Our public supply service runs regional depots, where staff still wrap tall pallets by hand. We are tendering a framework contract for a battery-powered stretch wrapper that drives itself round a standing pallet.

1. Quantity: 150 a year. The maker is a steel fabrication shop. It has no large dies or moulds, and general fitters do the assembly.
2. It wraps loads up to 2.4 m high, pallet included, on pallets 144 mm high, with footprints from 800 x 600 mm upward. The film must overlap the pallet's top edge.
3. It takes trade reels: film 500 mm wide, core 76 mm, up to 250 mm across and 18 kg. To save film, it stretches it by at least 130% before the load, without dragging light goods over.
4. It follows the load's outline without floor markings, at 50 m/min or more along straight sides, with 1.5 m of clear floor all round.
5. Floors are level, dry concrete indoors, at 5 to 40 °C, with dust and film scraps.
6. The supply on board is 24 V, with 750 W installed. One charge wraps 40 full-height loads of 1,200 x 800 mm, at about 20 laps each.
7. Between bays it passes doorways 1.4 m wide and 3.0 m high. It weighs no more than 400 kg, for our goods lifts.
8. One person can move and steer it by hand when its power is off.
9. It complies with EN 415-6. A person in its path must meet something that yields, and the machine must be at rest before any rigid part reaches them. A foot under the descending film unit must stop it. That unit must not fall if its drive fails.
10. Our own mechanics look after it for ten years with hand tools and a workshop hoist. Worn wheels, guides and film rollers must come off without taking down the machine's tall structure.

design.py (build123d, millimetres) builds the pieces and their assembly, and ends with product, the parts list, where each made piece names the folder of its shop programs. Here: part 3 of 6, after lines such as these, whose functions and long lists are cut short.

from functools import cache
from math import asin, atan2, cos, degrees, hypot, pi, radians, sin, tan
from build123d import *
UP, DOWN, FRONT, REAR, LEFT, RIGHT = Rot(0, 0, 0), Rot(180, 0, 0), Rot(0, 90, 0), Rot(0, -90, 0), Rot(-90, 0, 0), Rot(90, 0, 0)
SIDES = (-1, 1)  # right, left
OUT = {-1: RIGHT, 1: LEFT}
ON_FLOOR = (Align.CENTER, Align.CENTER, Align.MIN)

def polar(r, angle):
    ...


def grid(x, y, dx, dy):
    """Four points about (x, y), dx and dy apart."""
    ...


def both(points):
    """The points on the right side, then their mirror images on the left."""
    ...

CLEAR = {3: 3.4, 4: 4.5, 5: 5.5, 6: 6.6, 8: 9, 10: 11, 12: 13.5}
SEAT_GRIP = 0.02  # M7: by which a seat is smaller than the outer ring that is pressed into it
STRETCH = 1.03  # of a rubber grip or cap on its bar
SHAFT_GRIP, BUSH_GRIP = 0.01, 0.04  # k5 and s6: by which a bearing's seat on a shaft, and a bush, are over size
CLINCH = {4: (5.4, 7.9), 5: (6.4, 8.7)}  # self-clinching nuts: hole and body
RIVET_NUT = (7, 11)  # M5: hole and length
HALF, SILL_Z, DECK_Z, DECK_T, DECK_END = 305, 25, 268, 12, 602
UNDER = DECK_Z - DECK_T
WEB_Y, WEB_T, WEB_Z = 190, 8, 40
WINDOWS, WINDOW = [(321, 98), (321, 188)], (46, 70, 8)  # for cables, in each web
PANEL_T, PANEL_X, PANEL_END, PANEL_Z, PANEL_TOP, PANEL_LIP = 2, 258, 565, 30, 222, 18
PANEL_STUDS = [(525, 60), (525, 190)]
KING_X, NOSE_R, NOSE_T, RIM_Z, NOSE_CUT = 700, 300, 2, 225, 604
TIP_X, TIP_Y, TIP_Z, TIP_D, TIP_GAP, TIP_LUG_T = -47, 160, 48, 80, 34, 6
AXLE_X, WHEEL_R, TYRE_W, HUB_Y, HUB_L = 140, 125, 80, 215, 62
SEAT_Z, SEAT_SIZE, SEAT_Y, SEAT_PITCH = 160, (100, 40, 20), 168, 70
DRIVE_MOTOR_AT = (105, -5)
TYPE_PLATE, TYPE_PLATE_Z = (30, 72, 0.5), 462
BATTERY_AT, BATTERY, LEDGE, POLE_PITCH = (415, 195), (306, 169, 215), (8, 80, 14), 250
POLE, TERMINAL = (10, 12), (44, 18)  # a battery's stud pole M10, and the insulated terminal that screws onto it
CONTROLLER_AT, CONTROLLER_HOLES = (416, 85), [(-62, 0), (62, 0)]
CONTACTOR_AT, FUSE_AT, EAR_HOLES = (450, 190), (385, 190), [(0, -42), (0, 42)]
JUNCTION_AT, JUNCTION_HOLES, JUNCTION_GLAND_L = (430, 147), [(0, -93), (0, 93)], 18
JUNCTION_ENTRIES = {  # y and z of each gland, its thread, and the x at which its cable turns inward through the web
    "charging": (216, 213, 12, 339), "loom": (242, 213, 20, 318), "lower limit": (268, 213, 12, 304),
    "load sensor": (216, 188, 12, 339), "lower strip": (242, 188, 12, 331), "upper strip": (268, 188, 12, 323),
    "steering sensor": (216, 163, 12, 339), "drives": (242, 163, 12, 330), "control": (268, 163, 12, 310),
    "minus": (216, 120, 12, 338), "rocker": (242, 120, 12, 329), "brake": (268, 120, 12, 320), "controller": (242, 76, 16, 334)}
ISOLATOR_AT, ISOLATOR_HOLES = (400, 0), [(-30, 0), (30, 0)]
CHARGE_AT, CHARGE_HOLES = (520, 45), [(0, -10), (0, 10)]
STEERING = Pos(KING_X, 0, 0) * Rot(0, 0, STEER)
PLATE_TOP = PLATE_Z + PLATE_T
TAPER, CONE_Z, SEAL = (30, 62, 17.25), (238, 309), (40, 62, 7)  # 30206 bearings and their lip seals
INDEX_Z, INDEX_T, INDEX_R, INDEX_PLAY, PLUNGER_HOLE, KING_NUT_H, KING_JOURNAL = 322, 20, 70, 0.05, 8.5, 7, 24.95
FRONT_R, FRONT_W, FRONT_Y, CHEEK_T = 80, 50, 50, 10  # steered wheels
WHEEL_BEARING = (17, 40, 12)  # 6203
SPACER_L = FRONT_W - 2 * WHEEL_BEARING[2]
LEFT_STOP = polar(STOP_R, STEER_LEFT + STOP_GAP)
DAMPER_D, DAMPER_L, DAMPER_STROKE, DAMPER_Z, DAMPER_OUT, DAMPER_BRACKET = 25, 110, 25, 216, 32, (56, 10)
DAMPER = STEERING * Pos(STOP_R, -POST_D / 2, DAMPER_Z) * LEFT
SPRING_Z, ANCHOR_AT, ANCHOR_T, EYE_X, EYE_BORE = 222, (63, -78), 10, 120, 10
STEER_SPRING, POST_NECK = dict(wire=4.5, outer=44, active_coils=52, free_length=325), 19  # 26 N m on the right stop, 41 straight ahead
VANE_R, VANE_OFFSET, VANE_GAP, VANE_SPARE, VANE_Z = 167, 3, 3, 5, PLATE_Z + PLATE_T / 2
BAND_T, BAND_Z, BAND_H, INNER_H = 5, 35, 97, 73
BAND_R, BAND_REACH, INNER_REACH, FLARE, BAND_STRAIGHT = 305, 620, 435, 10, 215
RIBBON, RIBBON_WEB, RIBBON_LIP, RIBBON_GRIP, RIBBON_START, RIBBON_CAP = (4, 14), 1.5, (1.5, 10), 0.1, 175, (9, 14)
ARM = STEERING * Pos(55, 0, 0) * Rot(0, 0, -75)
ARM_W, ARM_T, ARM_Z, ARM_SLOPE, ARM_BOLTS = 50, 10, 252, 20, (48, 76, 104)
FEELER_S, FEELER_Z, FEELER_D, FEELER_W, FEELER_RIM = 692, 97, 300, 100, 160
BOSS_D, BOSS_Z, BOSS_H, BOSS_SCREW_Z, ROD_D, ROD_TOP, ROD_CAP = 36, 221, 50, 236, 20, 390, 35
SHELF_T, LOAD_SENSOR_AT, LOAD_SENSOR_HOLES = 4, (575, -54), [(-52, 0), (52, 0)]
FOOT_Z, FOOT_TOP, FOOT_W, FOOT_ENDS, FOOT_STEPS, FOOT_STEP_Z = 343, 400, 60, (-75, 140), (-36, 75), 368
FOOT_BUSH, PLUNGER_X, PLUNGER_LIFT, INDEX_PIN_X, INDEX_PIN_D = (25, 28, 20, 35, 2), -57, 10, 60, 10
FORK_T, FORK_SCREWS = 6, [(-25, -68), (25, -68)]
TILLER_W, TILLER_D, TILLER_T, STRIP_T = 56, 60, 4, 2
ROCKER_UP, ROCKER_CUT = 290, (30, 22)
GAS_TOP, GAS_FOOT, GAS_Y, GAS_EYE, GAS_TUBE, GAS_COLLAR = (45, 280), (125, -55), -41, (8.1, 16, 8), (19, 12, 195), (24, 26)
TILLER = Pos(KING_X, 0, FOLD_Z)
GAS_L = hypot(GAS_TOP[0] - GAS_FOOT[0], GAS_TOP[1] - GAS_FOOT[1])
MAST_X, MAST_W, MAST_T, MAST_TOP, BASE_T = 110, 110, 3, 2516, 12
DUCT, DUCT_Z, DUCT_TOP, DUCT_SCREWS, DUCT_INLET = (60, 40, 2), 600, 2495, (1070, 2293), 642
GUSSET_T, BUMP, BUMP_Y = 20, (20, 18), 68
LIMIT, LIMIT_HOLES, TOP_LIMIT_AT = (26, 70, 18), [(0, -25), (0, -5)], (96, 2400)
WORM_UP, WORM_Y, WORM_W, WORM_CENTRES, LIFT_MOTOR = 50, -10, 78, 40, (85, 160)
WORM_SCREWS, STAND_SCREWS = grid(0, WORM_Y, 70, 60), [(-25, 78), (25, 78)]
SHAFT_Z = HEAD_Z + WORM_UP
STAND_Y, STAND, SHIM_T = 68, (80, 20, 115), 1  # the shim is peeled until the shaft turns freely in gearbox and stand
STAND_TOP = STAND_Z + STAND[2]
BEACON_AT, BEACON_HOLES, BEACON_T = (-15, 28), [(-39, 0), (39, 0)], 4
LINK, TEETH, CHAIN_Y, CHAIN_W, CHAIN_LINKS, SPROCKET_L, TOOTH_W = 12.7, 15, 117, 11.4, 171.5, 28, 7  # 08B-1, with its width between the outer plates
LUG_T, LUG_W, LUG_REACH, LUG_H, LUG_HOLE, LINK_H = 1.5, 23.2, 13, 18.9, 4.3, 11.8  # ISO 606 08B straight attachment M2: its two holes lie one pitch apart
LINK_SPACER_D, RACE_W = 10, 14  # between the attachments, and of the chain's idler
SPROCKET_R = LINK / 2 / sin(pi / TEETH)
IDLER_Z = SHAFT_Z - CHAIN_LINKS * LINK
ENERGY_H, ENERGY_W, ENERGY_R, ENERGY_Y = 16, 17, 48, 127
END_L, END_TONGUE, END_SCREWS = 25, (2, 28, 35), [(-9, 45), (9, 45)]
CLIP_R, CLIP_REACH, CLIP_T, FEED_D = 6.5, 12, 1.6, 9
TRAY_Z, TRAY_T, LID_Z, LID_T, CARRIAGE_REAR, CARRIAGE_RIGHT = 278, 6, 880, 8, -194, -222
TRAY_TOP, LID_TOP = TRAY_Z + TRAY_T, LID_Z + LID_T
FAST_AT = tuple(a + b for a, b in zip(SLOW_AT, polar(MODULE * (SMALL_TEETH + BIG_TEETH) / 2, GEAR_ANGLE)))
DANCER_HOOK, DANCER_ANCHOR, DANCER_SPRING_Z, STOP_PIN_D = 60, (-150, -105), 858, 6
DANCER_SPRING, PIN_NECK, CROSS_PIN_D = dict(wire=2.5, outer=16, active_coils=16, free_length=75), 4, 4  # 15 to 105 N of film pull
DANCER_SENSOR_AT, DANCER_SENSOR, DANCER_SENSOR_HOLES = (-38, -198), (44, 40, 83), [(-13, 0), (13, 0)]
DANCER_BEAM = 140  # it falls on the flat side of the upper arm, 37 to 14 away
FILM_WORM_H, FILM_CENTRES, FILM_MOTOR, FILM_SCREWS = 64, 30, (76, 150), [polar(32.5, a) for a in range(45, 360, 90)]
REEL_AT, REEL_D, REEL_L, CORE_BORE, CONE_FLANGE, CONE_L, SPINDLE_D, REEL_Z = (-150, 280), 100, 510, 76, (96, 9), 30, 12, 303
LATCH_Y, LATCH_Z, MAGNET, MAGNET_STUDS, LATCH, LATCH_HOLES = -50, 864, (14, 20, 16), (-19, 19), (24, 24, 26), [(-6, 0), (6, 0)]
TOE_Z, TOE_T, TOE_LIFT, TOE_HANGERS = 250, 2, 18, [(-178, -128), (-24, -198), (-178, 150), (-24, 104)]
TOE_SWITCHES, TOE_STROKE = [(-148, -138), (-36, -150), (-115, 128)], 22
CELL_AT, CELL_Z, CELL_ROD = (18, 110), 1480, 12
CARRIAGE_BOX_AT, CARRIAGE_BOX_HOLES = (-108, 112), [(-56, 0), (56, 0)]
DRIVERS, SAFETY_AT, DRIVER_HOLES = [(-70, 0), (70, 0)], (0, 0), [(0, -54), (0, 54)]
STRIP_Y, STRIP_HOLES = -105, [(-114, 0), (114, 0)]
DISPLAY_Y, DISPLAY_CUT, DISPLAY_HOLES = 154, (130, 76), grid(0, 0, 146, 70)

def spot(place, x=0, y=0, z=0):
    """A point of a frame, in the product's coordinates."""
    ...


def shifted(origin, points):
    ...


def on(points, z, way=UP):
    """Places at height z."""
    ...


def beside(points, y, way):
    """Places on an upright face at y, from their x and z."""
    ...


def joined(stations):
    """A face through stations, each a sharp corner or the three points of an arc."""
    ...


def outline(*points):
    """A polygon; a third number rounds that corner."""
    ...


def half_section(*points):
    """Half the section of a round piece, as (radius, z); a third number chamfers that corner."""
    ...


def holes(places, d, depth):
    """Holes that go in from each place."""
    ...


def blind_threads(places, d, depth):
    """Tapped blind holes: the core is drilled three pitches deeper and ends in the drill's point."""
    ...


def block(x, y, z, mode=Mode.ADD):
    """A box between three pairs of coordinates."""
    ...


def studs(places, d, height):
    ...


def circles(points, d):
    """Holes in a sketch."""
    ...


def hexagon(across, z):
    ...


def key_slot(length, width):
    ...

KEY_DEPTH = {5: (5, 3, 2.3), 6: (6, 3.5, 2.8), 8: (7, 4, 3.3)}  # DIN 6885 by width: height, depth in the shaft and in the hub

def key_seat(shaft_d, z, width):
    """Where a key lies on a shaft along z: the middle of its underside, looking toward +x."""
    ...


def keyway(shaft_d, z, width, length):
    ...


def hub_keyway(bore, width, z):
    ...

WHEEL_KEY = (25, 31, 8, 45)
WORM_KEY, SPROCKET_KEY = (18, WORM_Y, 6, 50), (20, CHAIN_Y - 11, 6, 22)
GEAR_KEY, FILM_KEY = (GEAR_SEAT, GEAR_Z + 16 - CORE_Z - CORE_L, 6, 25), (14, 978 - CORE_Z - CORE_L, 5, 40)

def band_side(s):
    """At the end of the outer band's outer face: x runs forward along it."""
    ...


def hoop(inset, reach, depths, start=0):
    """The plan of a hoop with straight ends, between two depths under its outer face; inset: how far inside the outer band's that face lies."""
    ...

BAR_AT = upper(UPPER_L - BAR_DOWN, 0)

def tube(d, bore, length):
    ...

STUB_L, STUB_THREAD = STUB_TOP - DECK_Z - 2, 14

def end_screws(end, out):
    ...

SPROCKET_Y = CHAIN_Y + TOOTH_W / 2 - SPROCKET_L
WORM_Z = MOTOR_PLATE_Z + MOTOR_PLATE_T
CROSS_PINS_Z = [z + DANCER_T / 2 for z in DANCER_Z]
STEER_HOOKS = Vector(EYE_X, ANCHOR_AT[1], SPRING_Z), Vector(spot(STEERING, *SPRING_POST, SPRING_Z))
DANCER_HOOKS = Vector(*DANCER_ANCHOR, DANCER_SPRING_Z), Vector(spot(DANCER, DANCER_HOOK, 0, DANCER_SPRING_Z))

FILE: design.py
def spring_ends(sizes, hooks, *necks):
    """The middle of each hook's wire, behind the neck that it goes round; an eye counts as a neck of negative radius."""
    way = (hooks[1] - hooks[0]).normalized()
    return [hook + way * s * (neck + sizes["wire"] / 2) for hook, s, neck in zip(hooks, SIDES, necks)]


STEER_ENDS = spring_ends(STEER_SPRING, STEER_HOOKS, 1.1 - EYE_BORE / 2, POST_NECK / 2)
DANCER_ENDS = spring_ends(DANCER_SPRING, DANCER_HOOKS, PIN_NECK / 2, PIN_NECK / 2)


def coil(sizes, ends):
    wire, length = sizes["wire"], (ends[1] - ends[0]).length
    r = (sizes["outer"] - wire) / 2
    with BuildPart() as spring:
        with BuildSketch(Plane.XY.offset(r)):
            with Locations((r, 0)):
                Circle(wire / 2)
        revolve(axis=Axis((0, 0, r), (0, 1, 0)), revolution_arc=215)
        mirror(about=Plane.XY.offset(length / 2))
        with BuildSketch(Plane.XY.offset(1.5 * r)):
            Circle(r + wire / 2)
            Circle(r - wire / 2, mode=Mode.SUBTRACT)
        extrude(amount=length - 3 * r)
        Cylinder(r + wire, length, align=ON_FLOOR, mode=Mode.INTERSECT)
    return spring.part


def make_steering_spring():
    return coil(STEER_SPRING, STEER_ENDS)


def make_dancer_spring():
    return coil(DANCER_SPRING, DANCER_ENDS)


# ---------------------------------------------------------------- standard parts

ACROSS = {5: 8, 6: 10, 8: 13, 10: 16, 12: 18, 20: 26, 25: 32}


def hex_head(across, z0, z1):
    r = across / cos(pi / 6) / 2
    cut = (r - across / 2) * 0.8
    crown = Solid.revolve(half_section((0, z0), (across / 2, z0), (r + 0.1, z0 + cut), (r + 0.1, z1 - cut), (across / 2, z1), (0, z1)), 360, Axis.Z)
    add(Solid.extrude(hexagon(across, z0), (0, 0, z1 - z0)) & crown)


@cache
def make_screw(standard, d, length):
    r, tip = d / 2, min(0.12 * d, 0.6)
    shank = [(0, -length), (r, -length, tip)]
    with BuildPart() as screw:
        if standard == "ISO4017":
            revolve(half_section(*shank, (r, 0), (0, 0)))
            hex_head(ACROSS[d], 0, {6: 4, 8: 5.3, 10: 6.4, 12: 7.5}[d])
            socket = None
        elif standard == "ISO4762":
            head = {4: 7, 5: 8.5, 6: 10, 8: 13, 10: 16}[d] / 2
            revolve(half_section(*shank, (r, 0), (head, 0), (head, d, 0.1 * d), (0, d)))
            socket = {4: 3, 5: 4, 6: 5, 8: 6, 10: 8}[d], d, 0.55 * d
        elif standard in ("ISO7380", "ISO7045"):
            head, high = {3: (5.6, 2.4), 4: (7.6, 2.2), 5: (9.5, 2.75), 6: (10.5, 3.3), 8: (14, 4.4)}[d]
            dome = (Vector(head / 2, 0.15 * high), Vector(0.39 * head, 0.68 * high), Vector(0.22 * head + 0.4, high))
            revolve(Plane.XZ * joined([(Vector(*p),) for p in ((0, -length), (r - tip, -length), (r, tip - length), (r, 0), (head / 2, 0))] + [dome, (Vector(0, high),)]))
            socket = {3: 2, 4: 2.5, 5: 3, 6: 4, 8: 5}[d], high, 0.6 * high
        elif standard == "ISO10642":
            revolve(half_section(*shank, (r, -0.62 * d), (1.12 * d, 0), (0, 0)))
            socket = 4, 0, 0.44 * d
        else:
            revolve(half_section(*shank, (r, 0), (0, 0)))
            socket = d / 2, 0, 0.5 * d
        if socket:
            across, top, depth = socket
            extrude(hexagon(across, top), -depth, mode=Mode.SUBTRACT)
    return screw.part


@cache
def make_nut(standard, d):
    high = d / 2 if standard == "ISO4035" else {5: 4.7, 6: 5.2, 8: 6.8, 10: 8.4, 12: 10.8, 20: 6, 25: 8}[d]
    with BuildPart() as nut:
        hex_head(ACROSS[d], 0, high)
        if standard == "ISO7040":
            revolve(half_section((0, high), (0.47 * ACROSS[d], high), (0.4 * ACROSS[d], high + 0.3 * d), (0, high + 0.3 * d)))
        holes([DOWN], d, 2 * d)
    return nut.part


@cache
def make_washer(bore, d, t):
    return tube(d, bore, t)


def make_pin(d, length):
    with BuildPart() as pin:
        revolve(half_section((0, 0), (d / 2, 0, 0.6), (d / 2, length, 0.6), (0, length)))
    return pin.part


def make_hook_pin(length):
    """Its neck, 5 from the top, takes a spring's hook."""
    r, neck = STOP_PIN_D / 2, length - 5
    with BuildPart() as pin:
        revolve(half_section((0, 0), (r, 0, 0.6), (r, neck - 1.5), (PIN_NECK / 2, neck - 1.5), (PIN_NECK / 2, neck + 1.5), (r, neck + 1.5), (r, length, 0.6), (0, length)))
    return pin.part


def make_e_clip(groove, d, t):
    with BuildPart() as clip:
        with BuildSketch():
            Circle(d / 2)
            Circle(groove / 2, mode=Mode.SUBTRACT)
            Rectangle(d, 0.85 * groove, align=(Align.MIN, Align.CENTER), mode=Mode.SUBTRACT)
        extrude(amount=t)
    return clip.part


@cache
def make_key(width, length, form):
    with BuildPart() as key:
        if form == "A":
            extrude(key_slot(length, width), KEY_DEPTH[width][0])
        else:
            Box(length, width, KEY_DEPTH[width][0], align=ON_FLOOR)
    return key.part


def race(bearing):
    return (bearing[0] + 0.32 * (bearing[1] - bearing[0])) / 2


@cache
def make_inner_ring(bearing):
    bore, r, w = bearing[0] / 2, race(bearing), bearing[2]
    with BuildPart() as ring:  # with a recess for each seal's lip
        revolve(half_section((bore, 0), (r - 0.8, 0), (r - 0.8, 1.3), (r, 1.3), (r, w - 1.3), (r - 0.8, w - 1.3), (r - 0.8, w), (bore, w)))
    return ring.part


@cache
def make_outer_ring(bearing):
    _, d, w = bearing
    seal, rim = race(bearing) + 0.3, d / 2 - 0.16 * (d - bearing[0])
    with BuildPart() as ring:
        revolve(half_section((seal, 1.1), (seal - 0.8, 1.1), (seal - 0.8, 0.3), (rim, 0.3), (rim, 0), (d / 2, 0), (d / 2, w), (rim, w), (rim, w - 0.3), (seal - 0.8, w - 0.3), (seal - 0.8, w - 1.1), (seal, w - 1.1)))
    return ring.part


def make_taper_cone():
    with BuildPart() as cone:
        revolve(half_section((TAPER[0] / 2, 0), (22, 0), (22, -2), (27.5, -3.25), (24.2, -16), (TAPER[0] / 2, -16)))
    return cone.part


def make_taper_cup():
    with BuildPart() as cup:
        revolve(half_section((27.55, -3.25), (TAPER[1] / 2, -3.25), (TAPER[1] / 2, -TAPER[2]), (23.93, -TAPER[2])))
    return cup.part


def make_lip_seal():
    bore, d, w = SEAL
    with BuildPart() as seal:
        revolve(half_section((bore / 2, 1), (bore / 2 + 3, 1), (bore / 2 + 3, w - 2), (d / 2 - 2, w - 2), (d / 2 - 2, 0), (d / 2, 0), (d / 2, w), (bore / 2, w)))
    return seal.part


def make_king_nut():
    with BuildPart() as nut:
        revolve(half_section((TAPER[0] / 2, 0), (22.5, 0), (22.5, KING_NUT_H, 2), (TAPER[0] / 2, KING_NUT_H)))
        with PolarLocations(22.5, 4):
            Box(4, 5, 2 * KING_NUT_H, mode=Mode.SUBTRACT)
    return nut.part


def make_bush(size, play=0):
    bore, d, length, flange_d, flange = size
    with BuildPart() as bush:
        revolve(half_section(((bore + play) / 2, flange - length), ((d + BUSH_GRIP) / 2, flange - length, 0.3), ((d + BUSH_GRIP) / 2, 0), (flange_d / 2, 0), (flange_d / 2, flange), ((bore + play) / 2, flange)))
    return bush.part


def make_clinch_nut(d):
    shank, body = (size / 2 for size in CLINCH[d])
    with BuildPart() as nut:
        revolve(half_section((d / 2, -0.9), (shank, -0.9), (shank, 0), (body, 0), (body, 2), (d / 2, 2)))
    return nut.part


def make_rivet_nut():
    r, length = RIVET_NUT[0] / 2, RIVET_NUT[1]
    with BuildPart() as nut:
        revolve(half_section((2.5, 0), (r, 0), (r, -length, 0.4), (2.5, -length)))
    return nut.part


def make_edge_strip():
    """Lines a window of the webs, where cables pass."""
    width, high, r = WINDOW
    with BuildPart() as strip:
        for z, t, out in ((0, WEB_T, 0), (-1, 1, 1.5), (WEB_T, 1, 1.5)):
            with BuildSketch(Plane.XY.offset(z)):
                RectangleRounded(width + 2 * out, high + 2 * out, r + out)
                RectangleRounded(width - 2, high - 2, r - 1, mode=Mode.SUBTRACT)
            extrude(amount=t)
    return strip.part


def make_stud():
    with BuildPart() as stud:
        revolve(half_section((0, 0), (2.5, 0), (2.5, 16, 0.6), (0, 16)))
    return stud.part


GLAND_BORE, GLAND_H = {16: 10, 20: 14.5}, {16: 25, 20: 28}


@cache
def make_gland(d):
    bore, high = GLAND_BORE[d] / 2, GLAND_H[d]
    with BuildPart() as gland:
        revolve(half_section((0, -8), (d / 2, -8, 0.6), (d / 2, high - 6), (d / 2 + 1.5, high - 6), (bore + 1.5, high), (0, high)))
        extrude(hexagon(d + 3, 0), 4)
        extrude(hexagon(d + 3, 7), high - 13)
        holes([Pos(0, 0, high)], 2 * bore, high + 8)
    return gland.part


def make_grommet(hole, bore, wall):
    r, inner = hole / 2, bore / 2
    with BuildPart() as grommet:
        revolve(half_section((inner, -wall), (inner + 1, -wall - 2), (r + 1.5, -wall - 2, 1), (r + 1.5, -wall), (r, -wall), (r, 0), (r + 3, 0), (r + 3, 2, 1), (inner, 2)))
    return grommet.part


def make_eye_bolt():
    with BuildPart() as bolt:
        revolve(half_section((0, -80), (5, -80, 0.6), (5, -7), (0, -7)))
        with Locations(RIGHT):
            Cylinder(10, 12)
            Cylinder(EYE_BORE / 2, 12, mode=Mode.SUBTRACT)
    return bolt.part


def make_cable_clip():
    """A cushioned P-clip; its cable runs along y."""
    with BuildPart() as clip:
        block((-6, CLIP_REACH), (-6, 6), (0, CLIP_T))
        with Locations(Pos(CLIP_REACH, 0, CLIP_R) * LEFT):
            Cylinder(CLIP_R, 12)
            Cylinder(FEED_D / 2 + 0.1, 12, mode=Mode.SUBTRACT)
        holes([Pos(0, 0, CLIP_T)], CLEAR[5], CLIP_T)
    return clip.part

def make_energy_chain_end():
    t, width, height = END_TONGUE
    with BuildPart() as end:
        block((0, ENERGY_H), (-ENERGY_W / 2, ENERGY_W / 2), (0, END_L))
        block((0, t), (-width / 2, width / 2), (END_L, END_L + height))
        holes([Pos(ENERGY_H / 2, 0, END_L)], FEED_D + 1, END_L)
        holes(end_screws(UP, t), CLEAR[4], t)
    return end.part


def make_type_plate():
    with BuildPart() as plate:
        with BuildSketch():
            RectangleRounded(*TYPE_PLATE[:2], 3)
        extrude(amount=TYPE_PLATE[2])
    return plate.part


def make_stand_shim():
    with BuildPart() as shim:
        with BuildSketch():
            Rectangle(*STAND[:2])
            circles([(x, 0) for x, _ in STAND_SCREWS], CLEAR[8])
        extrude(amount=SHIM_T)
    return shim.part


def make_buffer():
    d, high = BUMP
    with BuildPart() as buffer:
        revolve(half_section((0, -10), (3, -10, 0.6), (3, 0), (d / 2, 0), (d / 2, high, 2), (0, high)))
    return buffer.part


# ---------------------------------------------------------------- bought units

GEAR_CASE_Y, TUBE_END, PAD = (70, 140), HUB_Y - 7, (96, 34, 12)
PAD_Z = SEAT_Z - WHEEL_R - PAD[2]
RELEASE_LEVER, BRAKE_D = 165, 86  # the lever's place along the motor


def make_transaxle():
    x, z = DRIVE_MOTOR_AT
    with BuildPart() as case:
        with BuildSketch(Plane.XZ.offset(-GEAR_CASE_Y[1])):
            Circle(72)
            with Locations((x, z)):
                Circle(54)
            add(outline((12, -71), (x + 7, z - 53), (x + 10, z + 53), (17, 70)))
        extrude(amount=GEAR_CASE_Y[1] - GEAR_CASE_Y[0])
        with Locations(LEFT):
            Cylinder(22, 2 * TUBE_END)
        for s in SIDES:
            block((-PAD[0] / 2, PAD[0] / 2), (s * (SEAT_Y - PAD[1] / 2), s * (SEAT_Y + PAD[1] / 2)), (PAD_Z, PAD_Z + PAD[2]))
            block((-18, 18), (s * (SEAT_Y - PAD[1] / 2), s * (SEAT_Y + PAD[1] / 2)), (0, PAD_Z))
            holes([Pos(0, s * TUBE_END, 0) * OUT[s]], 30.1, 58)
            holes([Pos(0, s * (TUBE_END - 20), 0) * OUT[s]], 36.2, 10.2)
        holes(on(grid(0, 0, SEAT_PITCH, 2 * SEAT_Y), PAD_Z, DOWN), CLEAR[10], PAD[2])
    return case.part


def make_drive_motor():
    with BuildPart() as motor:
        revolve(half_section((0, 0), (50, 0), (50, 140, 3), (40, 140), (40, 146), (BRAKE_D / 2, 146), (BRAKE_D / 2, 185, 3), (0, 185)))  # the brake is its far end
        block((46, 62), (-16, 16), (45, 95))
        block((-5, 5), (-48, -40), (RELEASE_LEVER - 5, RELEASE_LEVER + 5))
    return motor.part


BRAKE_SWITCH = ((5, 27), (-58, -30), (RELEASE_LEVER - 15, RELEASE_LEVER + 15))


def make_brake_switch():
    """Sits on the brake beside the release lever, which forces its contacts open as it leaves its rest."""
    with BuildPart() as switch:
        block(*BRAKE_SWITCH)
        fillet(switch.edges().filter_by(Axis.X), 2)
        holes([DOWN], BRAKE_D, 2 * RELEASE_LEVER)
    return switch.part


RELEASE_L = 24


def make_brake_release():
    with BuildPart() as knob:
        revolve(half_section((0, -RELEASE_L), (8, -RELEASE_L, 0.6), (8, 0), (6, 0), (6, 28), (16, 34), (16, 44, 3), (0, 44)))
        extrude(hexagon(19, 0), 6)
    return knob.part


DAMPER_BUTTON, DAMPER_PISTON = (17, 10), (16, 5, -45)  # diameter and thickness, and where the piston's face lies


def make_damper_body():
    r, (button_d, button_t), (piston_d, piston_t, face) = DAMPER_D / 2, DAMPER_BUTTON, DAMPER_PISTON
    with BuildPart() as body:
        revolve(half_section((0, -DAMPER_L), (r, -DAMPER_L, 1), (r, 0, 0.6), (0, 0)))
        holes([UP], button_d + 0.2, button_t)
        holes([UP], 8.05, -face)
        holes([Pos(0, 0, face + DAMPER_STROKE)], piston_d + 0.1, DAMPER_STROKE + piston_t + 1)
    return body.part


def make_damper_rod():
    (button_d, button_t), (piston_d, piston_t, face) = DAMPER_BUTTON, DAMPER_PISTON
    with BuildPart() as rod:
        revolve(half_section((0, face - piston_t), (piston_d / 2, face - piston_t), (piston_d / 2, face), (4, face), (4, 1 - button_t), (button_d / 2, 1 - button_t), (button_d / 2, 0, 0.5), (0, 0)))
    return rod.part


def make_half_shaft():
    r, inside = WHEEL_KEY[0] / 2 - 0.01, TUBE_END - HUB_Y
    with BuildPart() as shaft:
        revolve(half_section((0, inside - 57), (15, inside - 57), (15, inside - 30.1), (18, inside - 30.1), (18, inside - 20.1), (15, inside - 20.1), (15, 0), (r, 0), (r, HUB_L - 1, 1), (0, HUB_L - 1)))
        keyway(*WHEEL_KEY)
        blind_threads([Pos(0, 0, HUB_L - 1)], 10, 24)
    return shaft.part


DRIVE_RIM = 92


def make_drive_hub():
    bore, z0, z1 = WHEEL_KEY[0] / 2, -3, TYRE_W - 3
    with BuildPart() as hub:
        revolve(half_section((bore, 0, 1), (24, 0), (26, 33), (DRIVE_RIM - 5, 33), (DRIVE_RIM - 4, z0), (DRIVE_RIM, z0), (DRIVE_RIM, z1), (DRIVE_RIM - 4, z1), (DRIVE_RIM - 5, 40),
                             (26, 40), (24, HUB_L), (bore, HUB_L)))
        holes(on([polar(56, a) for a in range(30, 360, 60)], z1), 34, TYRE_W)
        hub_keyway(WHEEL_KEY[0], WHEEL_KEY[2], (0, HUB_L))
    return hub.part


def make_drive_tyre():
    with BuildPart() as tyre:
        revolve(Plane.XZ * outline((DRIVE_RIM, -3), (WHEEL_R, -3, 10), (WHEEL_R, TYRE_W - 3, 10), (DRIVE_RIM, TYRE_W - 3)))
    return tyre.part


def bearing_seats():
    """The bore of a wheel hub with a bearing at each end."""
    _, d, w = WHEEL_BEARING
    holes([Pos(0, 0, FRONT_W / 2)], d - 6, FRONT_W)
    holes([Pos(0, 0, FRONT_W / 2), Pos(0, 0, -FRONT_W / 2) * DOWN], d - SEAT_GRIP, w)


def make_steered_wheel():
    w = FRONT_W / 2
    with BuildPart() as wheel:
        revolve(Plane.XZ * outline((0, -w), (27, -w), (29, -6, 4), (58, -6, 4), (60, -w), (FRONT_R, -w, 5), (FRONT_R, w, 5), (60, w), (58, 6, 4), (29, 6, 4), (27, w), (0, w)))
        bearing_seats()
    return wheel.part


def make_feeler_hub():
    rim, w = FEELER_RIM / 2, FEELER_W / 2 - 4
    with BuildPart() as hub:
        revolve(half_section((0, -FRONT_W / 2), (26, -FRONT_W / 2), (26, -3), (rim - 20, -3), (rim - 16, -w), (rim, -w), (rim, 4 - w), (rim - 12, 6 - w), (rim - 12, w - 6), (rim, w - 4), (rim, w),
                             (rim - 16, w), (rim - 20, 3), (26, 3), (26, FRONT_W / 2), (0, FRONT_W / 2)))
        rib = Plane.XZ * outline((24, -FRONT_W / 2 + 1), (rim - 15, 4 - w), (rim - 15, w - 4), (24, FRONT_W / 2 - 1))
        for a in range(0, 360, 36):
            extrude(Rot(0, 0, a) * rib, 2, both=True)
        bearing_seats()
    return hub.part


def make_feeler_tyre():
    rim, r, w = FEELER_RIM / 2, FEELER_D / 2, FEELER_W / 2
    with BuildPart() as tyre:
        revolve(Plane.XZ * outline((rim - 12, 10 - w), (rim, 8 - w), (rim, 4 - w), (rim + 25, -w, 40), (r, 3 - w, 18), (r, w - 3, 18), (rim + 25, w, 40), (rim, w - 4), (rim, w - 8), (rim - 12, w - 10)))
    return tyre.part


def make_anti_tip_wheel():
    with BuildPart() as wheel:
        revolve(Plane.XZ * outline((7.55, -16.5), (13, -16.5), (14, -8), (28, -8), (29, -14), (TIP_D / 2, -14, 4), (TIP_D / 2, 14, 4), (29, 14), (28, 8), (14, 8), (13, 16.5), (7.55, 16.5)))
    return wheel.part


def make_cap(d, length, bar, depth):
    """A rubber grip or cap that is pushed over a bar."""
    r = bar / 2 / STRETCH
    with BuildPart() as cap:
        revolve(Plane.XZ * outline((r, 0), (d / 2, 0, 1), (d / 2, length, 2), (0, length), (0, depth), (r, depth)))
    return cap.part


def make_plunger_body():
    with BuildPart() as body:
        revolve(half_section((0, -23), (8, -23, 0.6), (8, 0), (7, 0), (7, 14), (0, 14)))
        extrude(hexagon(19, 0), 8)
        holes([Pos(0, 0, 14)], 8.05, 40)
        holes([Pos(0, 0, 0)], 11.2, PLUNGER_LIFT + 4)
    return body.part


def make_plunger_pin():
    tip, collar = INDEX_Z + INDEX_T - FOOT_STEP_Z - PLUNGER_LIFT + 1, -PLUNGER_LIFT - 4
    with BuildPart() as pin:
        revolve(half_section((0, tip), (4, tip, 1), (4, collar), (5.5, collar), (5.5, collar + 4), (4, collar + 4), (4, 14), (9, 14), (9, 22), (14, 27), (14, 33, 2), (0, 33)))
    return pin.part


def gas_eye():
    bore, d, w = GAS_EYE
    with Locations(LEFT):
        Cylinder(d / 2, w)
        Cylinder(bore / 2, w, mode=Mode.SUBTRACT)


def make_gas_tube():
    (d, z0, z1), (collar_d, collar_l) = GAS_TUBE, GAS_COLLAR
    with BuildPart() as body:
        revolve(half_section((0, 5), (3.5, 5), (3.5, z0), (d / 2, z0, 2), (d / 2, z1 - collar_l), (collar_d / 2, z1 - collar_l, 2), (collar_d / 2, z1, 3), (4.03, z1), (4.03, z0 + 8), (0, z0 + 8)))
        gas_eye()
    return body.part


def make_gas_rod():
    end = GAS_TUBE[2] - 36 - GAS_L
    with BuildPart() as rod:
        revolve(half_section((0, end), (4, end), (4, -12), (3.5, -12), (3.5, -5), (0, -5)))
        gas_eye()
    return rod.part


GAS_CLIP = -GAS_Y - FOOT_W / 2 + GAS_EYE[2] / 2 + 0.2


def make_gas_stud():
    with BuildPart() as stud:
        revolve(half_section((0, -10), (4, -10, 0.6), (4, GAS_CLIP), (3, GAS_CLIP), (3, GAS_CLIP + 0.75), (4, GAS_CLIP + 0.75), (4, GAS_CLIP + 3, 0.6), (0, GAS_CLIP + 3)))
        hex_head(13, 0, GAS_CLIP - GAS_EYE[2] - 0.4)
    return stud.part


def make_rocker_switch():
    x, y = ROCKER_CUT[0] / 2 - 0.1, ROCKER_CUT[1] / 2 - 0.1
    with BuildPart() as switch:
        block((-x - 2, x + 2), (-y - 2, y + 2), (0, 2))
        extrude(Plane.XZ * outline((-x + 2, 2), (x - 2, 2), (x - 2, 6), (0, 4), (-x + 2, 6)), y - 2, both=True)
        block((-x, x), (-y, y), (-20, 0))
        extrude(Plane.XZ * outline((-x - 0.6, -STRIP_T), (-x, -8), (x, -8), (x + 0.6, -STRIP_T)), 4, both=True)
    return switch.part


WORM_MOTOR_X, TERMINAL_BOX = 68, ((125, 170), (WORM_Y - 24, WORM_Y + 24), (-42, 2))

WORM_CASE_HOLES = [(-20, 50), (20, 50), (-39, 12), (39, 12)]


def make_lift_gearbox():
    half = WORM_W / 2
    with BuildPart() as case:
        extrude(Plane.XZ * outline((-50, -WORM_UP, 4), (50, -WORM_UP, 4), (50, 64, 10), (-50, 64, 10)), half - 4, both=True)
        for s in SIDES:
            with BuildSketch(Plane.XZ.offset(s * (half - 4))) as recess:
                with Locations((0, 13)):
                    RectangleRounded(88, 90, 6)
                Circle(36, mode=Mode.SUBTRACT)
                with PolarLocations(0, 4, 45):
                    Rectangle(160, 6, mode=Mode.SUBTRACT)
                Rectangle(6, 160, mode=Mode.SUBTRACT)
            extrude(recess.sketch, 5, (0, s, 0), mode=Mode.SUBTRACT)
        with Locations(LEFT):
            Cylinder(30, WORM_W - 1)
            Cylinder(15.05, WORM_W, mode=Mode.SUBTRACT)
            Cylinder(20.1, 20.2, mode=Mode.SUBTRACT)
        holes([Pos(0, -half, 0) * RIGHT], 47, 8)
        for s in SIDES:  # the case's own fixing holes, and those round its output
            holes(beside(WORM_CASE_HOLES, s * (half - 9), OUT[s]), CLEAR[6], 12)
            holes(beside([polar(33, a) for a in range(45, 360, 90)], s * (half - 4), OUT[s]), 5, 8)
        studs([Pos(50, 0, WORM_CENTRES) * FRONT], 54, 10)
        studs([Pos(60, 0, WORM_CENTRES) * FRONT], 90, WORM_MOTOR_X - 60)
        blind_threads(on([(x, y - WORM_Y) for x, y in WORM_SCREWS], -WORM_UP, DOWN), 6, 12)
    return case.part


def hollow_output(bore, d, length, key):
    with BuildPart() as output:
        Cylinder(d / 2, length)
        Cylinder(d / 2 + 5, 20)
        holes([Pos(0, 0, length / 2)], bore, length)
        hub_keyway(bore, key, (-length / 2, length / 2))
    return output.part


def make_lift_output():
    return hollow_output(WORM_KEY[0], 30, WORM_W, WORM_KEY[2])


def make_lift_motor():
    d, length = LIFT_MOTOR
    with BuildPart() as motor:
        revolve(half_section((0, 0), (d / 2, 0), (d / 2, length - 22), (d / 2 - 1, length - 22), (d / 2 - 1, length - 20), (d / 2, length - 20), (d / 2, length + 10, 6), (0, length + 10)))
    return motor.part


def glands(places, length):
    """The cable glands that a box comes with: a place and a thread for each."""
    for place, d in places:
        add(place * Solid.extrude(hexagon(d + 3, 0), (0, 0, length - 6)))
        add(place * Solid.revolve(half_section((0, length - 6), (d / 2 + 1, length - 6), (d / 2 - 1, length), (0, length)), 360, Axis.Z))


HEAD_GLAND_L, HEAD_GLAND_Z = 16, -26
HEAD_GLANDS = {"mast": (Pos(TERMINAL_BOX[0][0], WORM_Y - 9, HEAD_GLAND_Z) * REAR, 16), "limit": (Pos(TERMINAL_BOX[0][0], WORM_Y + 11, HEAD_GLAND_Z) * REAR, 12),
               "beacon": (Pos(sum(TERMINAL_BOX[0]) / 2, TERMINAL_BOX[1][1], HEAD_GLAND_Z) * LEFT, 12)}


def make_terminal_box():
    x, y, z = TERMINAL_BOX
    with BuildPart() as box:
        block(x, y, z)
        fillet(box.edges().filter_by(Axis.Z), 4)
        studs([Pos(x[1], WORM_Y, -16) * FRONT], 22, 44)  # the brake's plug
        glands(HEAD_GLANDS.values(), HEAD_GLAND_L)
        with Locations(Pos(x[0], WORM_Y, WORM_CENTRES) * FRONT):
            Cylinder(LIFT_MOTOR[0] / 2, 2 * LIFT_MOTOR[1], mode=Mode.SUBTRACT)
    return box.part


def make_film_gearbox():
    with BuildPart() as case:
        extrude(outline((-60, -40, 2), (40, -40, 8), (40, 40, 8), (-60, 40, 8)), FILM_WORM_H)
        studs([Pos(-FILM_CENTRES, -40, FILM_WORM_H / 2) * RIGHT], 56, 10)
        with Locations((0, 0, FILM_WORM_H / 2)):
            Cylinder(12.55, FILM_WORM_H, mode=Mode.SUBTRACT)
            Cylinder(17.6, 20.2, mode=Mode.SUBTRACT)
        blind_threads(on(FILM_SCREWS, 0, DOWN), 6, 13)
    return case.part


def make_film_output():
    return hollow_output(FILM_KEY[0], 25, FILM_WORM_H, FILM_KEY[2])


FILM_MOTOR_AT = (FAST_AT[0] - FILM_CENTRES, FAST_AT[1] - 50, WORM_Z + FILM_WORM_H / 2)
FILM_BOX = ((-20, 20), (30, 60), (45, 85))


def make_film_motor():
    d, length = FILM_MOTOR
    with BuildPart() as motor:
        revolve(half_section((0, 0), (d / 2, 0, 2), (d / 2, length, 4), (0, length)))
        block(*FILM_BOX)  # its terminals
    return motor.part


def sprocket_teeth():
    """08B: rollers of 8.51 on a pitch of 12.7; a gap lies along +x."""
    seat, tip = 4.33, SPROCKET_R + 2.8
    stations = []
    for k in range(TEETH):
        turn = Rot(0, 0, 360 * k / TEETH)
        arc = tuple(Vector(spot(turn, SPROCKET_R + x, y)) for x, y in (polar(seat, a) for a in (240, 180, 120)))
        stations += [(Vector(spot(turn, tip - 0.6, -6.1)),), arc, (Vector(spot(turn, tip - 0.6, 6.1)),)]
    extrude(joined(stations), TOOTH_W / 2, both=True)


def make_lift_sprocket():
    with BuildPart() as sprocket:
        sprocket_teeth()
        studs([Pos(0, 0, TOOTH_W / 2 - SPROCKET_L)], 45, SPROCKET_L - TOOTH_W)
        holes([Pos(0, 0, TOOTH_W / 2)], SPROCKET_KEY[0], SPROCKET_L)
        hub_keyway(SPROCKET_KEY[0], SPROCKET_KEY[2], (TOOTH_W / 2 - SPROCKET_L, TOOTH_W / 2))
    return sprocket.part


def make_idler_sprocket():
    with BuildPart() as sprocket:
        sprocket_teeth()
        Cylinder(20, RACE_W - 2)
        Cylinder(11.05, RACE_W, mode=Mode.SUBTRACT)
        Cylinder(14.05, 4.1, mode=Mode.SUBTRACT)
    return sprocket.part


def make_idler_race():
    with BuildPart() as ring:
        Cylinder(11, RACE_W)
        Cylinder(14, 4)
        Cylinder(6.1, RACE_W, mode=Mode.SUBTRACT)
    return ring.part


def make_lift_chain():
    span, plate, inside, roller = CHAIN_LINKS * LINK, LINK_H, 7.75, 8.5
    rollers = [(SPROCKET_R, k * LINK) for k in range(1, int(CHAIN_LINKS) + 1)] + [(-SPROCKET_R, (k + 0.5) * LINK) for k in range(int(CHAIN_LINKS))]
    rollers += [polar(SPROCKET_R, -360 * k / TEETH) for k in range(TEETH // 2 + 1)] + shifted((0, span), [polar(SPROCKET_R, 180 - 360 * k / TEETH) for k in range(TEETH // 2 + 1)])
    with BuildPart() as chain:
        for s in SIDES:
            with BuildSketch(Plane.XY.offset(s * inside / 2)):
                with Locations((0, span / 2)):
                    SlotCenterToCenter(span, 2 * SPROCKET_R + plate, rotation=90)
                    SlotCenterToCenter(span, 2 * SPROCKET_R - plate, rotation=90, mode=Mode.SUBTRACT)
            extrude(amount=s * (CHAIN_W - inside) / 2)
        with Locations(*rollers):
            Cylinder(roller / 2, inside)
    return chain.part


def make_attachment_link():
    """An outer plate of the chain with its lug, ISO 606 08B M2, and the ends of its two pins; x is 0 at the lug's holes"""
    tip, back, half = LUG_REACH - LUG_H, LUG_REACH + LINK_H / 2, LUG_W / 2
    with BuildPart() as plate:
        with BuildSketch():
            add(outline((tip, -half, 2), (back, -half, 5), (back, half, 5), (tip, half, 2)))
            circles(both([(0, LINK / 2)]), LUG_HOLE)
        extrude(amount=LUG_T)
        studs(on(both([(LUG_REACH, LINK / 2)]), LUG_T), 4.45, 1.3)
    return plate.part


BEACON_BASE = 30


def make_beacon_base():
    with BuildPart() as base:
        with BuildSketch():
            SlotOverall(2 * BEACON_HOLES[1][0] + 14, 16)
        extrude(amount=4)
        revolve(half_section((0, 0), (31, 0), (33, BEACON_BASE), (0, BEACON_BASE)))
        holes(on(BEACON_HOLES, 4), CLEAR[4], 4)
    return base.part


def make_beacon_lens():
    with BuildPart() as lens:
        revolve(Plane.XZ * outline((0, 0), (32, 0), (30, 10, 10), (8, 35, 12), (0, 35)))
    return lens.part


def make_battery():
    (length, width, high), (out, wide, step) = BATTERY, LEDGE
    with BuildPart() as battery:
        with BuildSketch():
            RectangleRounded(length, width, 6)
        extrude(amount=high)
        block((-length / 2 - out, length / 2 + out), (-wide / 2, wide / 2), (0, step))
        studs(on([(s * POLE_PITCH / 2, 0) for s in SIDES], high), *POLE)
        studs(on([(x, 50) for x in range(-100, 101, 40)], high), 22, 3)
    return battery.part


def make_terminal():
    (d, high), (pole_d, pole_h) = TERMINAL, POLE
    with BuildPart() as terminal:
        revolve(half_section((pole_d / 2, 0), (d / 2, 0), (d / 2, high, 2), (0, high), (0, pole_h + 2), (pole_d / 2, pole_h + 2)))
    return terminal.part


def eared(base, body, screws, d):
    """An electric unit's mounting plate and case."""
    with BuildSketch() as plate:
        RectangleRounded(*base[:2], 3)
        circles(screws, CLEAR[d])
    extrude(plate.sketch, base[2])
    with BuildSketch(Plane.XY.offset(base[2])) as case:
        RectangleRounded(*body[:2], 3)
    extrude(case.sketch, body[2])


EAR_T, STUD_H = 4, 6
CONTROLLER, CONTROLLER_STUDS, CONTROLLER_PLUG = (104, 76, 36), [(x, 20) for x in (-39, -13, 13, 39)], (-10, -18)
CONTACTOR, FUSE, POWER_STUDS, JUNCTION = (34, 62, 46), (28, 62, 24), [(0, -16), (0, 16)], (100, 170, 80)


def make_traction_controller():
    with BuildPart() as unit:
        eared((140, 80, EAR_T), CONTROLLER, CONTROLLER_HOLES, 5)
        studs(on(CONTROLLER_STUDS, EAR_T + CONTROLLER[2]), 12, STUD_H)
        with Locations((*CONTROLLER_PLUG, EAR_T + CONTROLLER[2])):
            Box(36, 14, STUD_H, align=ON_FLOOR)
    return unit.part


def switchgear(body):
    with BuildPart() as unit:
        eared((body[0] + 2, 98, EAR_T), body, EAR_HOLES, 5)
        studs(on(POWER_STUDS, EAR_T + body[2]), 12, STUD_H)
    return unit.part


def make_contactor():
    return switchgear(CONTACTOR)


def make_main_fuse():
    return switchgear(FUSE)


def make_junction_box():
    with BuildPart() as unit:
        eared((JUNCTION[0] + 2, 198, EAR_T), JUNCTION, JUNCTION_HOLES, 5)
        glands([(Pos(-JUNCTION[0] / 2, JUNCTION_AT[1] - z, y - WEB_Y - WEB_T) * REAR, d) for y, z, d, _ in JUNCTION_ENTRIES.values()], JUNCTION_GLAND_L)
    return unit.part


CARRIAGE_BOX, BOX_GLAND_L = (96, 46, 44), 16
BOX_GLANDS = {"feed": (-36, 0), "motor": (-16, -11), "guard": (-16, 11), "photocell": (2, -11), "dancer": (20, 11), "toe 1": (38, -11), "toe 2": (38, 11), "toe 3": (20, -11)}


def make_carriage_box():
    with BuildPart() as unit:
        eared((124, CARRIAGE_BOX[1] + 2, EAR_T), CARRIAGE_BOX, CARRIAGE_BOX_HOLES, 4)
        glands([(Pos(x, y, EAR_T + CARRIAGE_BOX[2]), 16 if name == "feed" else 12) for name, (x, y) in BOX_GLANDS.items()], BOX_GLAND_L)
    return unit.part


ISOLATOR_STUDS, ISOLATOR_DOWN = [(0, -10), (0, 10)], 30


def make_isolator():
    with BuildPart() as unit:
        eared((76, 50, EAR_T), (44, 44, 16), ISOLATOR_HOLES, 5)
        studs([Pos(0, 0, EAR_T + 16)], 18, 14)
        block((-5, 5), (-24, 24), (30, 48))
        studs([DOWN], 40, 18)
        studs(on(ISOLATOR_STUDS, 0, DOWN), 10, ISOLATOR_DOWN)
    return unit.part


CHARGE = (48, 37, 16)


def make_charge_socket():
    with BuildPart() as socket:
        Box(*CHARGE, align=ON_FLOOR)
        for s in SIDES:
            block((10, CHARGE[0] / 2), (s * 2, s * 16), (3, 13), Mode.SUBTRACT)
        holes(on(CHARGE_HOLES, CHARGE[2]), CLEAR[4], CHARGE[2])
    return socket.part


PROBE_L, PROBE_TAIL = 70, 3


def make_proximity_sensor():
    with BuildPart() as sensor:
        revolve(half_section((0, 0), (6, 0, 0.5), (6, PROBE_L - PROBE_TAIL), (4.5, PROBE_L - PROBE_TAIL), (4.5, PROBE_L), (0, PROBE_L)))
    return sensor.part


def make_bumper_switch():
    """A contact ribbon on a clip profile, as it lies on the band's lower edge. Its lead leaves by the cap at one end; the resistor lies in the other."""
    (t, high), (lip_t, lip_h), (cap_t, cap_l), inside = RIBBON, RIBBON_LIP, RIBBON_CAP, BAND_T - RIBBON_GRIP
    with BuildPart() as strip:
        for depths, top in (((-t, RIBBON_GRIP), high), ((RIBBON_GRIP, inside), RIBBON_WEB), ((inside, BAND_T + lip_t), lip_h)):
            extrude(Plane.XY.offset(-RIBBON_WEB) * hoop(0, BAND_REACH, depths, RIBBON_START), top)
        with Locations(band_side(-1)):
            block((RIBBON_START, RIBBON_START + cap_l), (inside, BAND_T + cap_t), (-RIBBON_WEB, lip_h - RIBBON_WEB))
    return strip.part


TOE_SWITCH, TOE_COLLAR = (20, 9, 48), (9, 10, 13)  # the case's and the plunger's collar: diameter, and both ends above the tray


def make_toe_switch():
    (d, low, top), (collar_d, seat, collar_top) = TOE_SWITCH, TOE_COLLAR
    with BuildPart() as switch:
        revolve(half_section((0, -TRAY_T - 2), (6, -TRAY_T - 2, 0.6), (6, low), (d / 2, low), (d / 2, top, 2), (0, top)))
        holes([Pos(0, 0, seat)], 6.05, seat + TRAY_T + 2)
        holes([Pos(0, 0, collar_top + TOE_STROKE)], collar_d + 0.1, collar_top + TOE_STROKE - seat)
    return switch.part


def make_toe_plunger():
    (d, seat, top), tip = TOE_COLLAR, TOE_Z + TOE_T - TRAY_TOP
    with BuildPart() as plunger:
        revolve(half_section((0, tip), (3, tip, 1), (3, seat), (d / 2, seat), (d / 2, top), (0, top)))
    return plunger.part


def make_guard_switch():
    with BuildPart() as switch:
        with BuildSketch():
            RectangleRounded(*LATCH[:2], 2)
        extrude(amount=-LATCH[2])
        blind_threads(on(LATCH_HOLES, 0), 5, 10)
    return switch.part


def make_guard_magnet():
    depth, width, high = MAGNET
    with BuildPart() as magnet:
        block((0, EAR_T), (MAGNET_STUDS[0] - 7, MAGNET_STUDS[1] + 7), (-high / 2, high / 2))
        block((0, depth), (-width / 2, width / 2), (-high / 2, high / 2))
        holes([Pos(EAR_T, y, 0) * FRONT for y in MAGNET_STUDS], CLEAR[5], EAR_T)
    return magnet.part


def make_limit_sensor():
    with BuildPart() as sensor:
        with BuildSketch():
            RectangleRounded(*LIMIT[:2], 4)
            circles(LIMIT_HOLES, CLEAR[5])
        extrude(amount=LIMIT[2])
    return sensor.part


LOAD_SENSOR = (88, 32, 28)


def make_load_sensor():
    with BuildPart() as sensor:
        eared((116, 34, EAR_T), LOAD_SENSOR, LOAD_SENSOR_HOLES, 4)
        studs([Pos(LOAD_SENSOR[0] / 2, 0, 21) * FRONT], 18, 2)
    return sensor.part


def make_dancer_sensor():
    with BuildPart() as sensor:
        with BuildSketch():
            RectangleRounded(*DANCER_SENSOR[:2], 3)
        extrude(amount=-DANCER_SENSOR[2])
        studs([Pos(-DANCER_SENSOR[0] / 2, 10, CROSS_PINS_Z[1] - LID_Z) * Rot(0, 0, DANCER_BEAM) * FRONT * Pos(0, 0, -6)], 8, 6)  # its lens
        blind_threads(on(DANCER_SENSOR_HOLES, 0), 5, 10)
    return sensor.part


CELL = (22, (-28, 12), 50)


def make_photocell():
    width, y, high = CELL
    with BuildPart() as cell:
        block((-width / 2, width / 2), y, (-high / 2, high / 2))
        fillet(cell.edges().filter_by(Axis.Z), 3)
        studs(beside([(0, -11), (0, 11)], y[0], RIGHT), 14, 1.5)
        holes([Pos(0, 0, high / 2)], CELL_ROD + 0.1, high)
        holes([Pos(0, y[1], 0) * LEFT], 4, y[1])
    return cell.part


SOCKET_H = 60


def make_mast_connector():
    with BuildPart() as connector:
        revolve(half_section((0, -STUB_THREAD + 2), (10, -STUB_THREAD + 2, 0.6), (10, 0), (13, 0), (13, 26), (11, 26), (11, 30), (16, 30, 1), (16, 52, 2), (9, 52), (8, SOCKET_H), (0, SOCKET_H)))
    return connector.part


def make_film_reel():
    core, edge = CORE_BORE / 2 + 6, 5
    with BuildPart() as reel:
        revolve(half_section((CORE_BORE / 2, 0), (core, 0), (core, edge), (REEL_D / 2, edge), (REEL_D / 2, REEL_L - edge), (core, REEL_L - edge), (core, REEL_L), (CORE_BORE / 2, REEL_L)))
    return reel.part


def make_star_knob():
    with BuildPart() as knob:
        with BuildSketch(Plane.XY.offset(26)):
            Circle(20)
            with PolarLocations(23, 6):
                Circle(7, mode=Mode.SUBTRACT)
        extrude(amount=12)
        revolve(half_section((0, 0), (4, 0, 0.6), (4, 16), (8, 16), (9, 26), (0, 26)))
    return knob.part


def make_spindle_knob():
    with BuildPart() as knob:
        revolve(Plane.XZ * outline((0, -10), (3, -10), (3, 0), (7, 0), (11, 22, 5), (0, 22)))
    return knob.part


DRIVER = (76, 92, 30)


def make_motor_driver():
    with BuildPart() as unit:
        eared((DRIVER[0] + 2, 120, EAR_T), DRIVER, DRIVER_HOLES, 4)
        with Locations(*[(x, 0, EAR_T + DRIVER[2]) for x in range(-30, 31, 10)]):
            Box(2, 50, 12, align=ON_FLOOR)
    return unit.part


SAFETY = (54, 92, 44)


def make_safety_controller():
    with BuildPart() as unit:
        eared((SAFETY[0] + 2, 120, EAR_T), SAFETY, DRIVER_HOLES, 4)
    return unit.part


STRIP = (210, 56, 62)


def make_terminal_strip():
    with BuildPart() as unit:
        eared((240, STRIP[1] + 2, EAR_T), STRIP, STRIP_HOLES, 4)
        with Locations(*[(x, 0, EAR_T + STRIP[2]) for x in range(-90, 91, 10)]):
            Box(1, STRIP[1], 4, mode=Mode.SUBTRACT)
    return unit.part


BEZEL_T, DISPLAY_DEPTH = 6, 24


def make_display():
    with BuildPart() as display:
        with BuildSketch():
            RectangleRounded(162, 90, 5)
            circles(DISPLAY_HOLES, CLEAR[4])
        extrude(amount=BEZEL_T)
        block((-55, 55), (-8, 32), (BEZEL_T - 1, BEZEL_T), Mode.SUBTRACT)
        studs(on([(x, -24) for x in range(-50, 51, 20)], BEZEL_T), 13, 1)
        block((1 - DISPLAY_CUT[0] / 2, DISPLAY_CUT[0] / 2 - 1), (1 - DISPLAY_CUT[1] / 2, DISPLAY_CUT[1] / 2 - 1), (-DISPLAY_DEPTH, 0))
    return display.part


BUTTON_DEPTH = 40


def button(*head):
    with BuildPart() as knob:
        revolve(half_section((0, -BUTTON_DEPTH), (10, -BUTTON_DEPTH), (10, -14), (11, -14), (11, 0), (15, 0), *head))
    return knob.part


def make_push_button():
    return button((15, 9, 2), (11, 9), (11, 11, 1), (0, 11))


def make_stop_button():
    return button((15, 9, 2), (9, 9), (9, 18), (20, 20), (20, 30, 4), (0, 30))


def make_ring_nut():
    with BuildPart() as nut:
        with BuildSketch():
            RegularPolygon(15.5, 8)
            circles([(0, 0)], 22)
        extrude(amount=7)
    return nut.part


# ---------------------------------------------------------------- assembly

PLACES, SCREWS, KEYS = {}, {}, {}  # by name: where the copies stand, what a screw or nut is sold as, and the sizes of a key


def copies(name, piece, places):
    PLACES[name] = places
    return [place * piece for place in places]


def screws(name, standard, d, length, places):
    SCREWS[name] = f"{standard} M{d}x{length}"
    return copies(name, make_screw(standard, d, length), places)


def nuts(name, standard, d, places, fine=""):
    SCREWS[name] = f"{standard} M{d}{fine}"
    return copies(name, make_nut(standard, d), places)


def keys(name, key, frames, form="A"):
    shaft_d, z, width, slot = key
    length = slot if form == "A" else slot - width
    KEYS[name] = form, width, KEY_DEPTH[width][0], length
    return copies(name, make_key(width, length, form), [frame * key_seat(shaft_d, z, width) for frame in frames])


def within(frame, places):
    return [frame * place for place in places]


def lifted(places, z):
    """The same places, z further along their own axes."""
    return [place * Pos(0, 0, z) for place in places]


def along(ends):
    """A spring's place; its hooks lie level."""
    way = ends[1] - ends[0]
    return Plane(ends[0], Vector(0, 0, 1).cross(way), way).location


ACROSS_X = Plane.YZ.location  # a sketch's x to the left, its y up

KING, MAST, AXLE = Pos(KING_X, 0, 0), Pos(MAST_X, 0, 0), Pos(AXLE_X, 0, WHEEL_R)
KINGPIN = STEERING * Pos(0, 0, PLATE_TOP)
DRIVE_WHEELS = [AXLE * Pos(0, s * HUB_Y, 0) * OUT[s] for s in SIDES]
DRIVE_MOTOR = AXLE * Pos(DRIVE_MOTOR_AT[0], GEAR_CASE_Y[0], DRIVE_MOTOR_AT[1]) * RIGHT
TIP = Pos(TIP_X, TIP_Y, TIP_Z)
PANEL_STUD_PLACES = [place for s in SIDES for place in beside(PANEL_STUDS, s * (HALF + PANEL_T), OUT[-s])]
BATTERIES = [Pos(BATTERY_AT[0], s * BATTERY_AT[1], DECK_Z) * Rot(0, 0, 90 + 90 * s) for s in SIDES]
POLES = on(grid(BATTERY_AT[0], 0, POLE_PITCH, 2 * BATTERY_AT[1]), DECK_Z + BATTERY[2])  # the first is plus
CONTROLLER_PLACE, CONTACTOR_PLACE, FUSE_PLACE = beside([CONTROLLER_AT, CONTACTOR_AT, FUSE_AT], -WEB_Y - WEB_T, RIGHT)
JUNCTION_PLACE, = beside([JUNCTION_AT], WEB_Y + WEB_T, LEFT)
STEERING_SENSOR = Pos(KING_X - VANE_R - VANE_GAP, 0, VANE_Z) * REAR
TAPERS = [KING * Pos(0, 0, CONE_Z[0]) * DOWN, KING * Pos(0, 0, CONE_Z[1])]
STOP_PLACE = KING * Pos(*LEFT_STOP, UNDER) * DOWN
DAMPER_NUTS = [DAMPER * Pos(0, 0, -DAMPER_OUT), DAMPER * Pos(0, 0, -DAMPER_OUT - DAMPER_BRACKET[1]) * DOWN]
FRONT_AXLE = STEERING * Pos(0, 0, FRONT_R)
FRONT_ENDS = [FRONT_AXLE * OUT[s] for s in SIDES]
FEELER = ARM * Pos(FEELER_S, 0, FEELER_Z)
HUBS = lifted(FRONT_ENDS, FRONT_Y + FRONT_W / 2) + [FEELER]
WHEEL_BEARINGS = [hub * way * Pos(0, 0, SPACER_L / 2) for hub in HUBS for way in (DOWN, UP)]
AXLE_ENDS = lifted(FRONT_ENDS, FRONT_Y + FRONT_W) + [FEELER * DOWN * Pos(0, 0, FRONT_W / 2)]
RIBBONS = [STEERING * Pos(0, 0, BAND_Z), STEERING * Pos(0, 0, BAND_Z + BAND_H) * DOWN]
LOAD_SENSOR_PLACE = ARM * Pos(*LOAD_SENSOR_AT, ARM_Z + ARM_T)
BOSS_SIDE = ARM * Pos(FEELER_S, 0, BOSS_SCREW_Z) * FRONT
PLUNGER = KING * Pos(PLUNGER_X, 0, FOOT_STEP_Z)
GAS_STUDS = within(TILLER, beside([GAS_FOOT, GAS_TOP], -FOOT_W / 2, RIGHT))
FOLD_PIN_PLACE = TILLER * Pos(0, -FOOT_W / 2 - FORK_T, 0) * LEFT
BAR = TILLER * Pos(BAR_AT[0], 0, BAR_AT[1])
LIFT_SHAFT, WORM = MAST * Pos(0, 0, SHAFT_Z) * LEFT, MAST * Pos(0, WORM_Y, SHAFT_Z)
LIFT_ENDS_AT = [LIFT_SHAFT * Pos(0, 0, WORM_Y - WORM_W / 2) * DOWN, LIFT_SHAFT * Pos(0, 0, SPROCKET_Y + SPROCKET_L)]
CHAIN_IDLER = MAST * Pos(0, CHAIN_Y, IDLER_Z) * LEFT
BEACON = MAST * Pos(*BEACON_AT, STAND_TOP + BEACON_T)
TOP_LIMIT, = within(MAST, beside([TOP_LIMIT_AT], -DUCT[1] / 2, RIGHT))
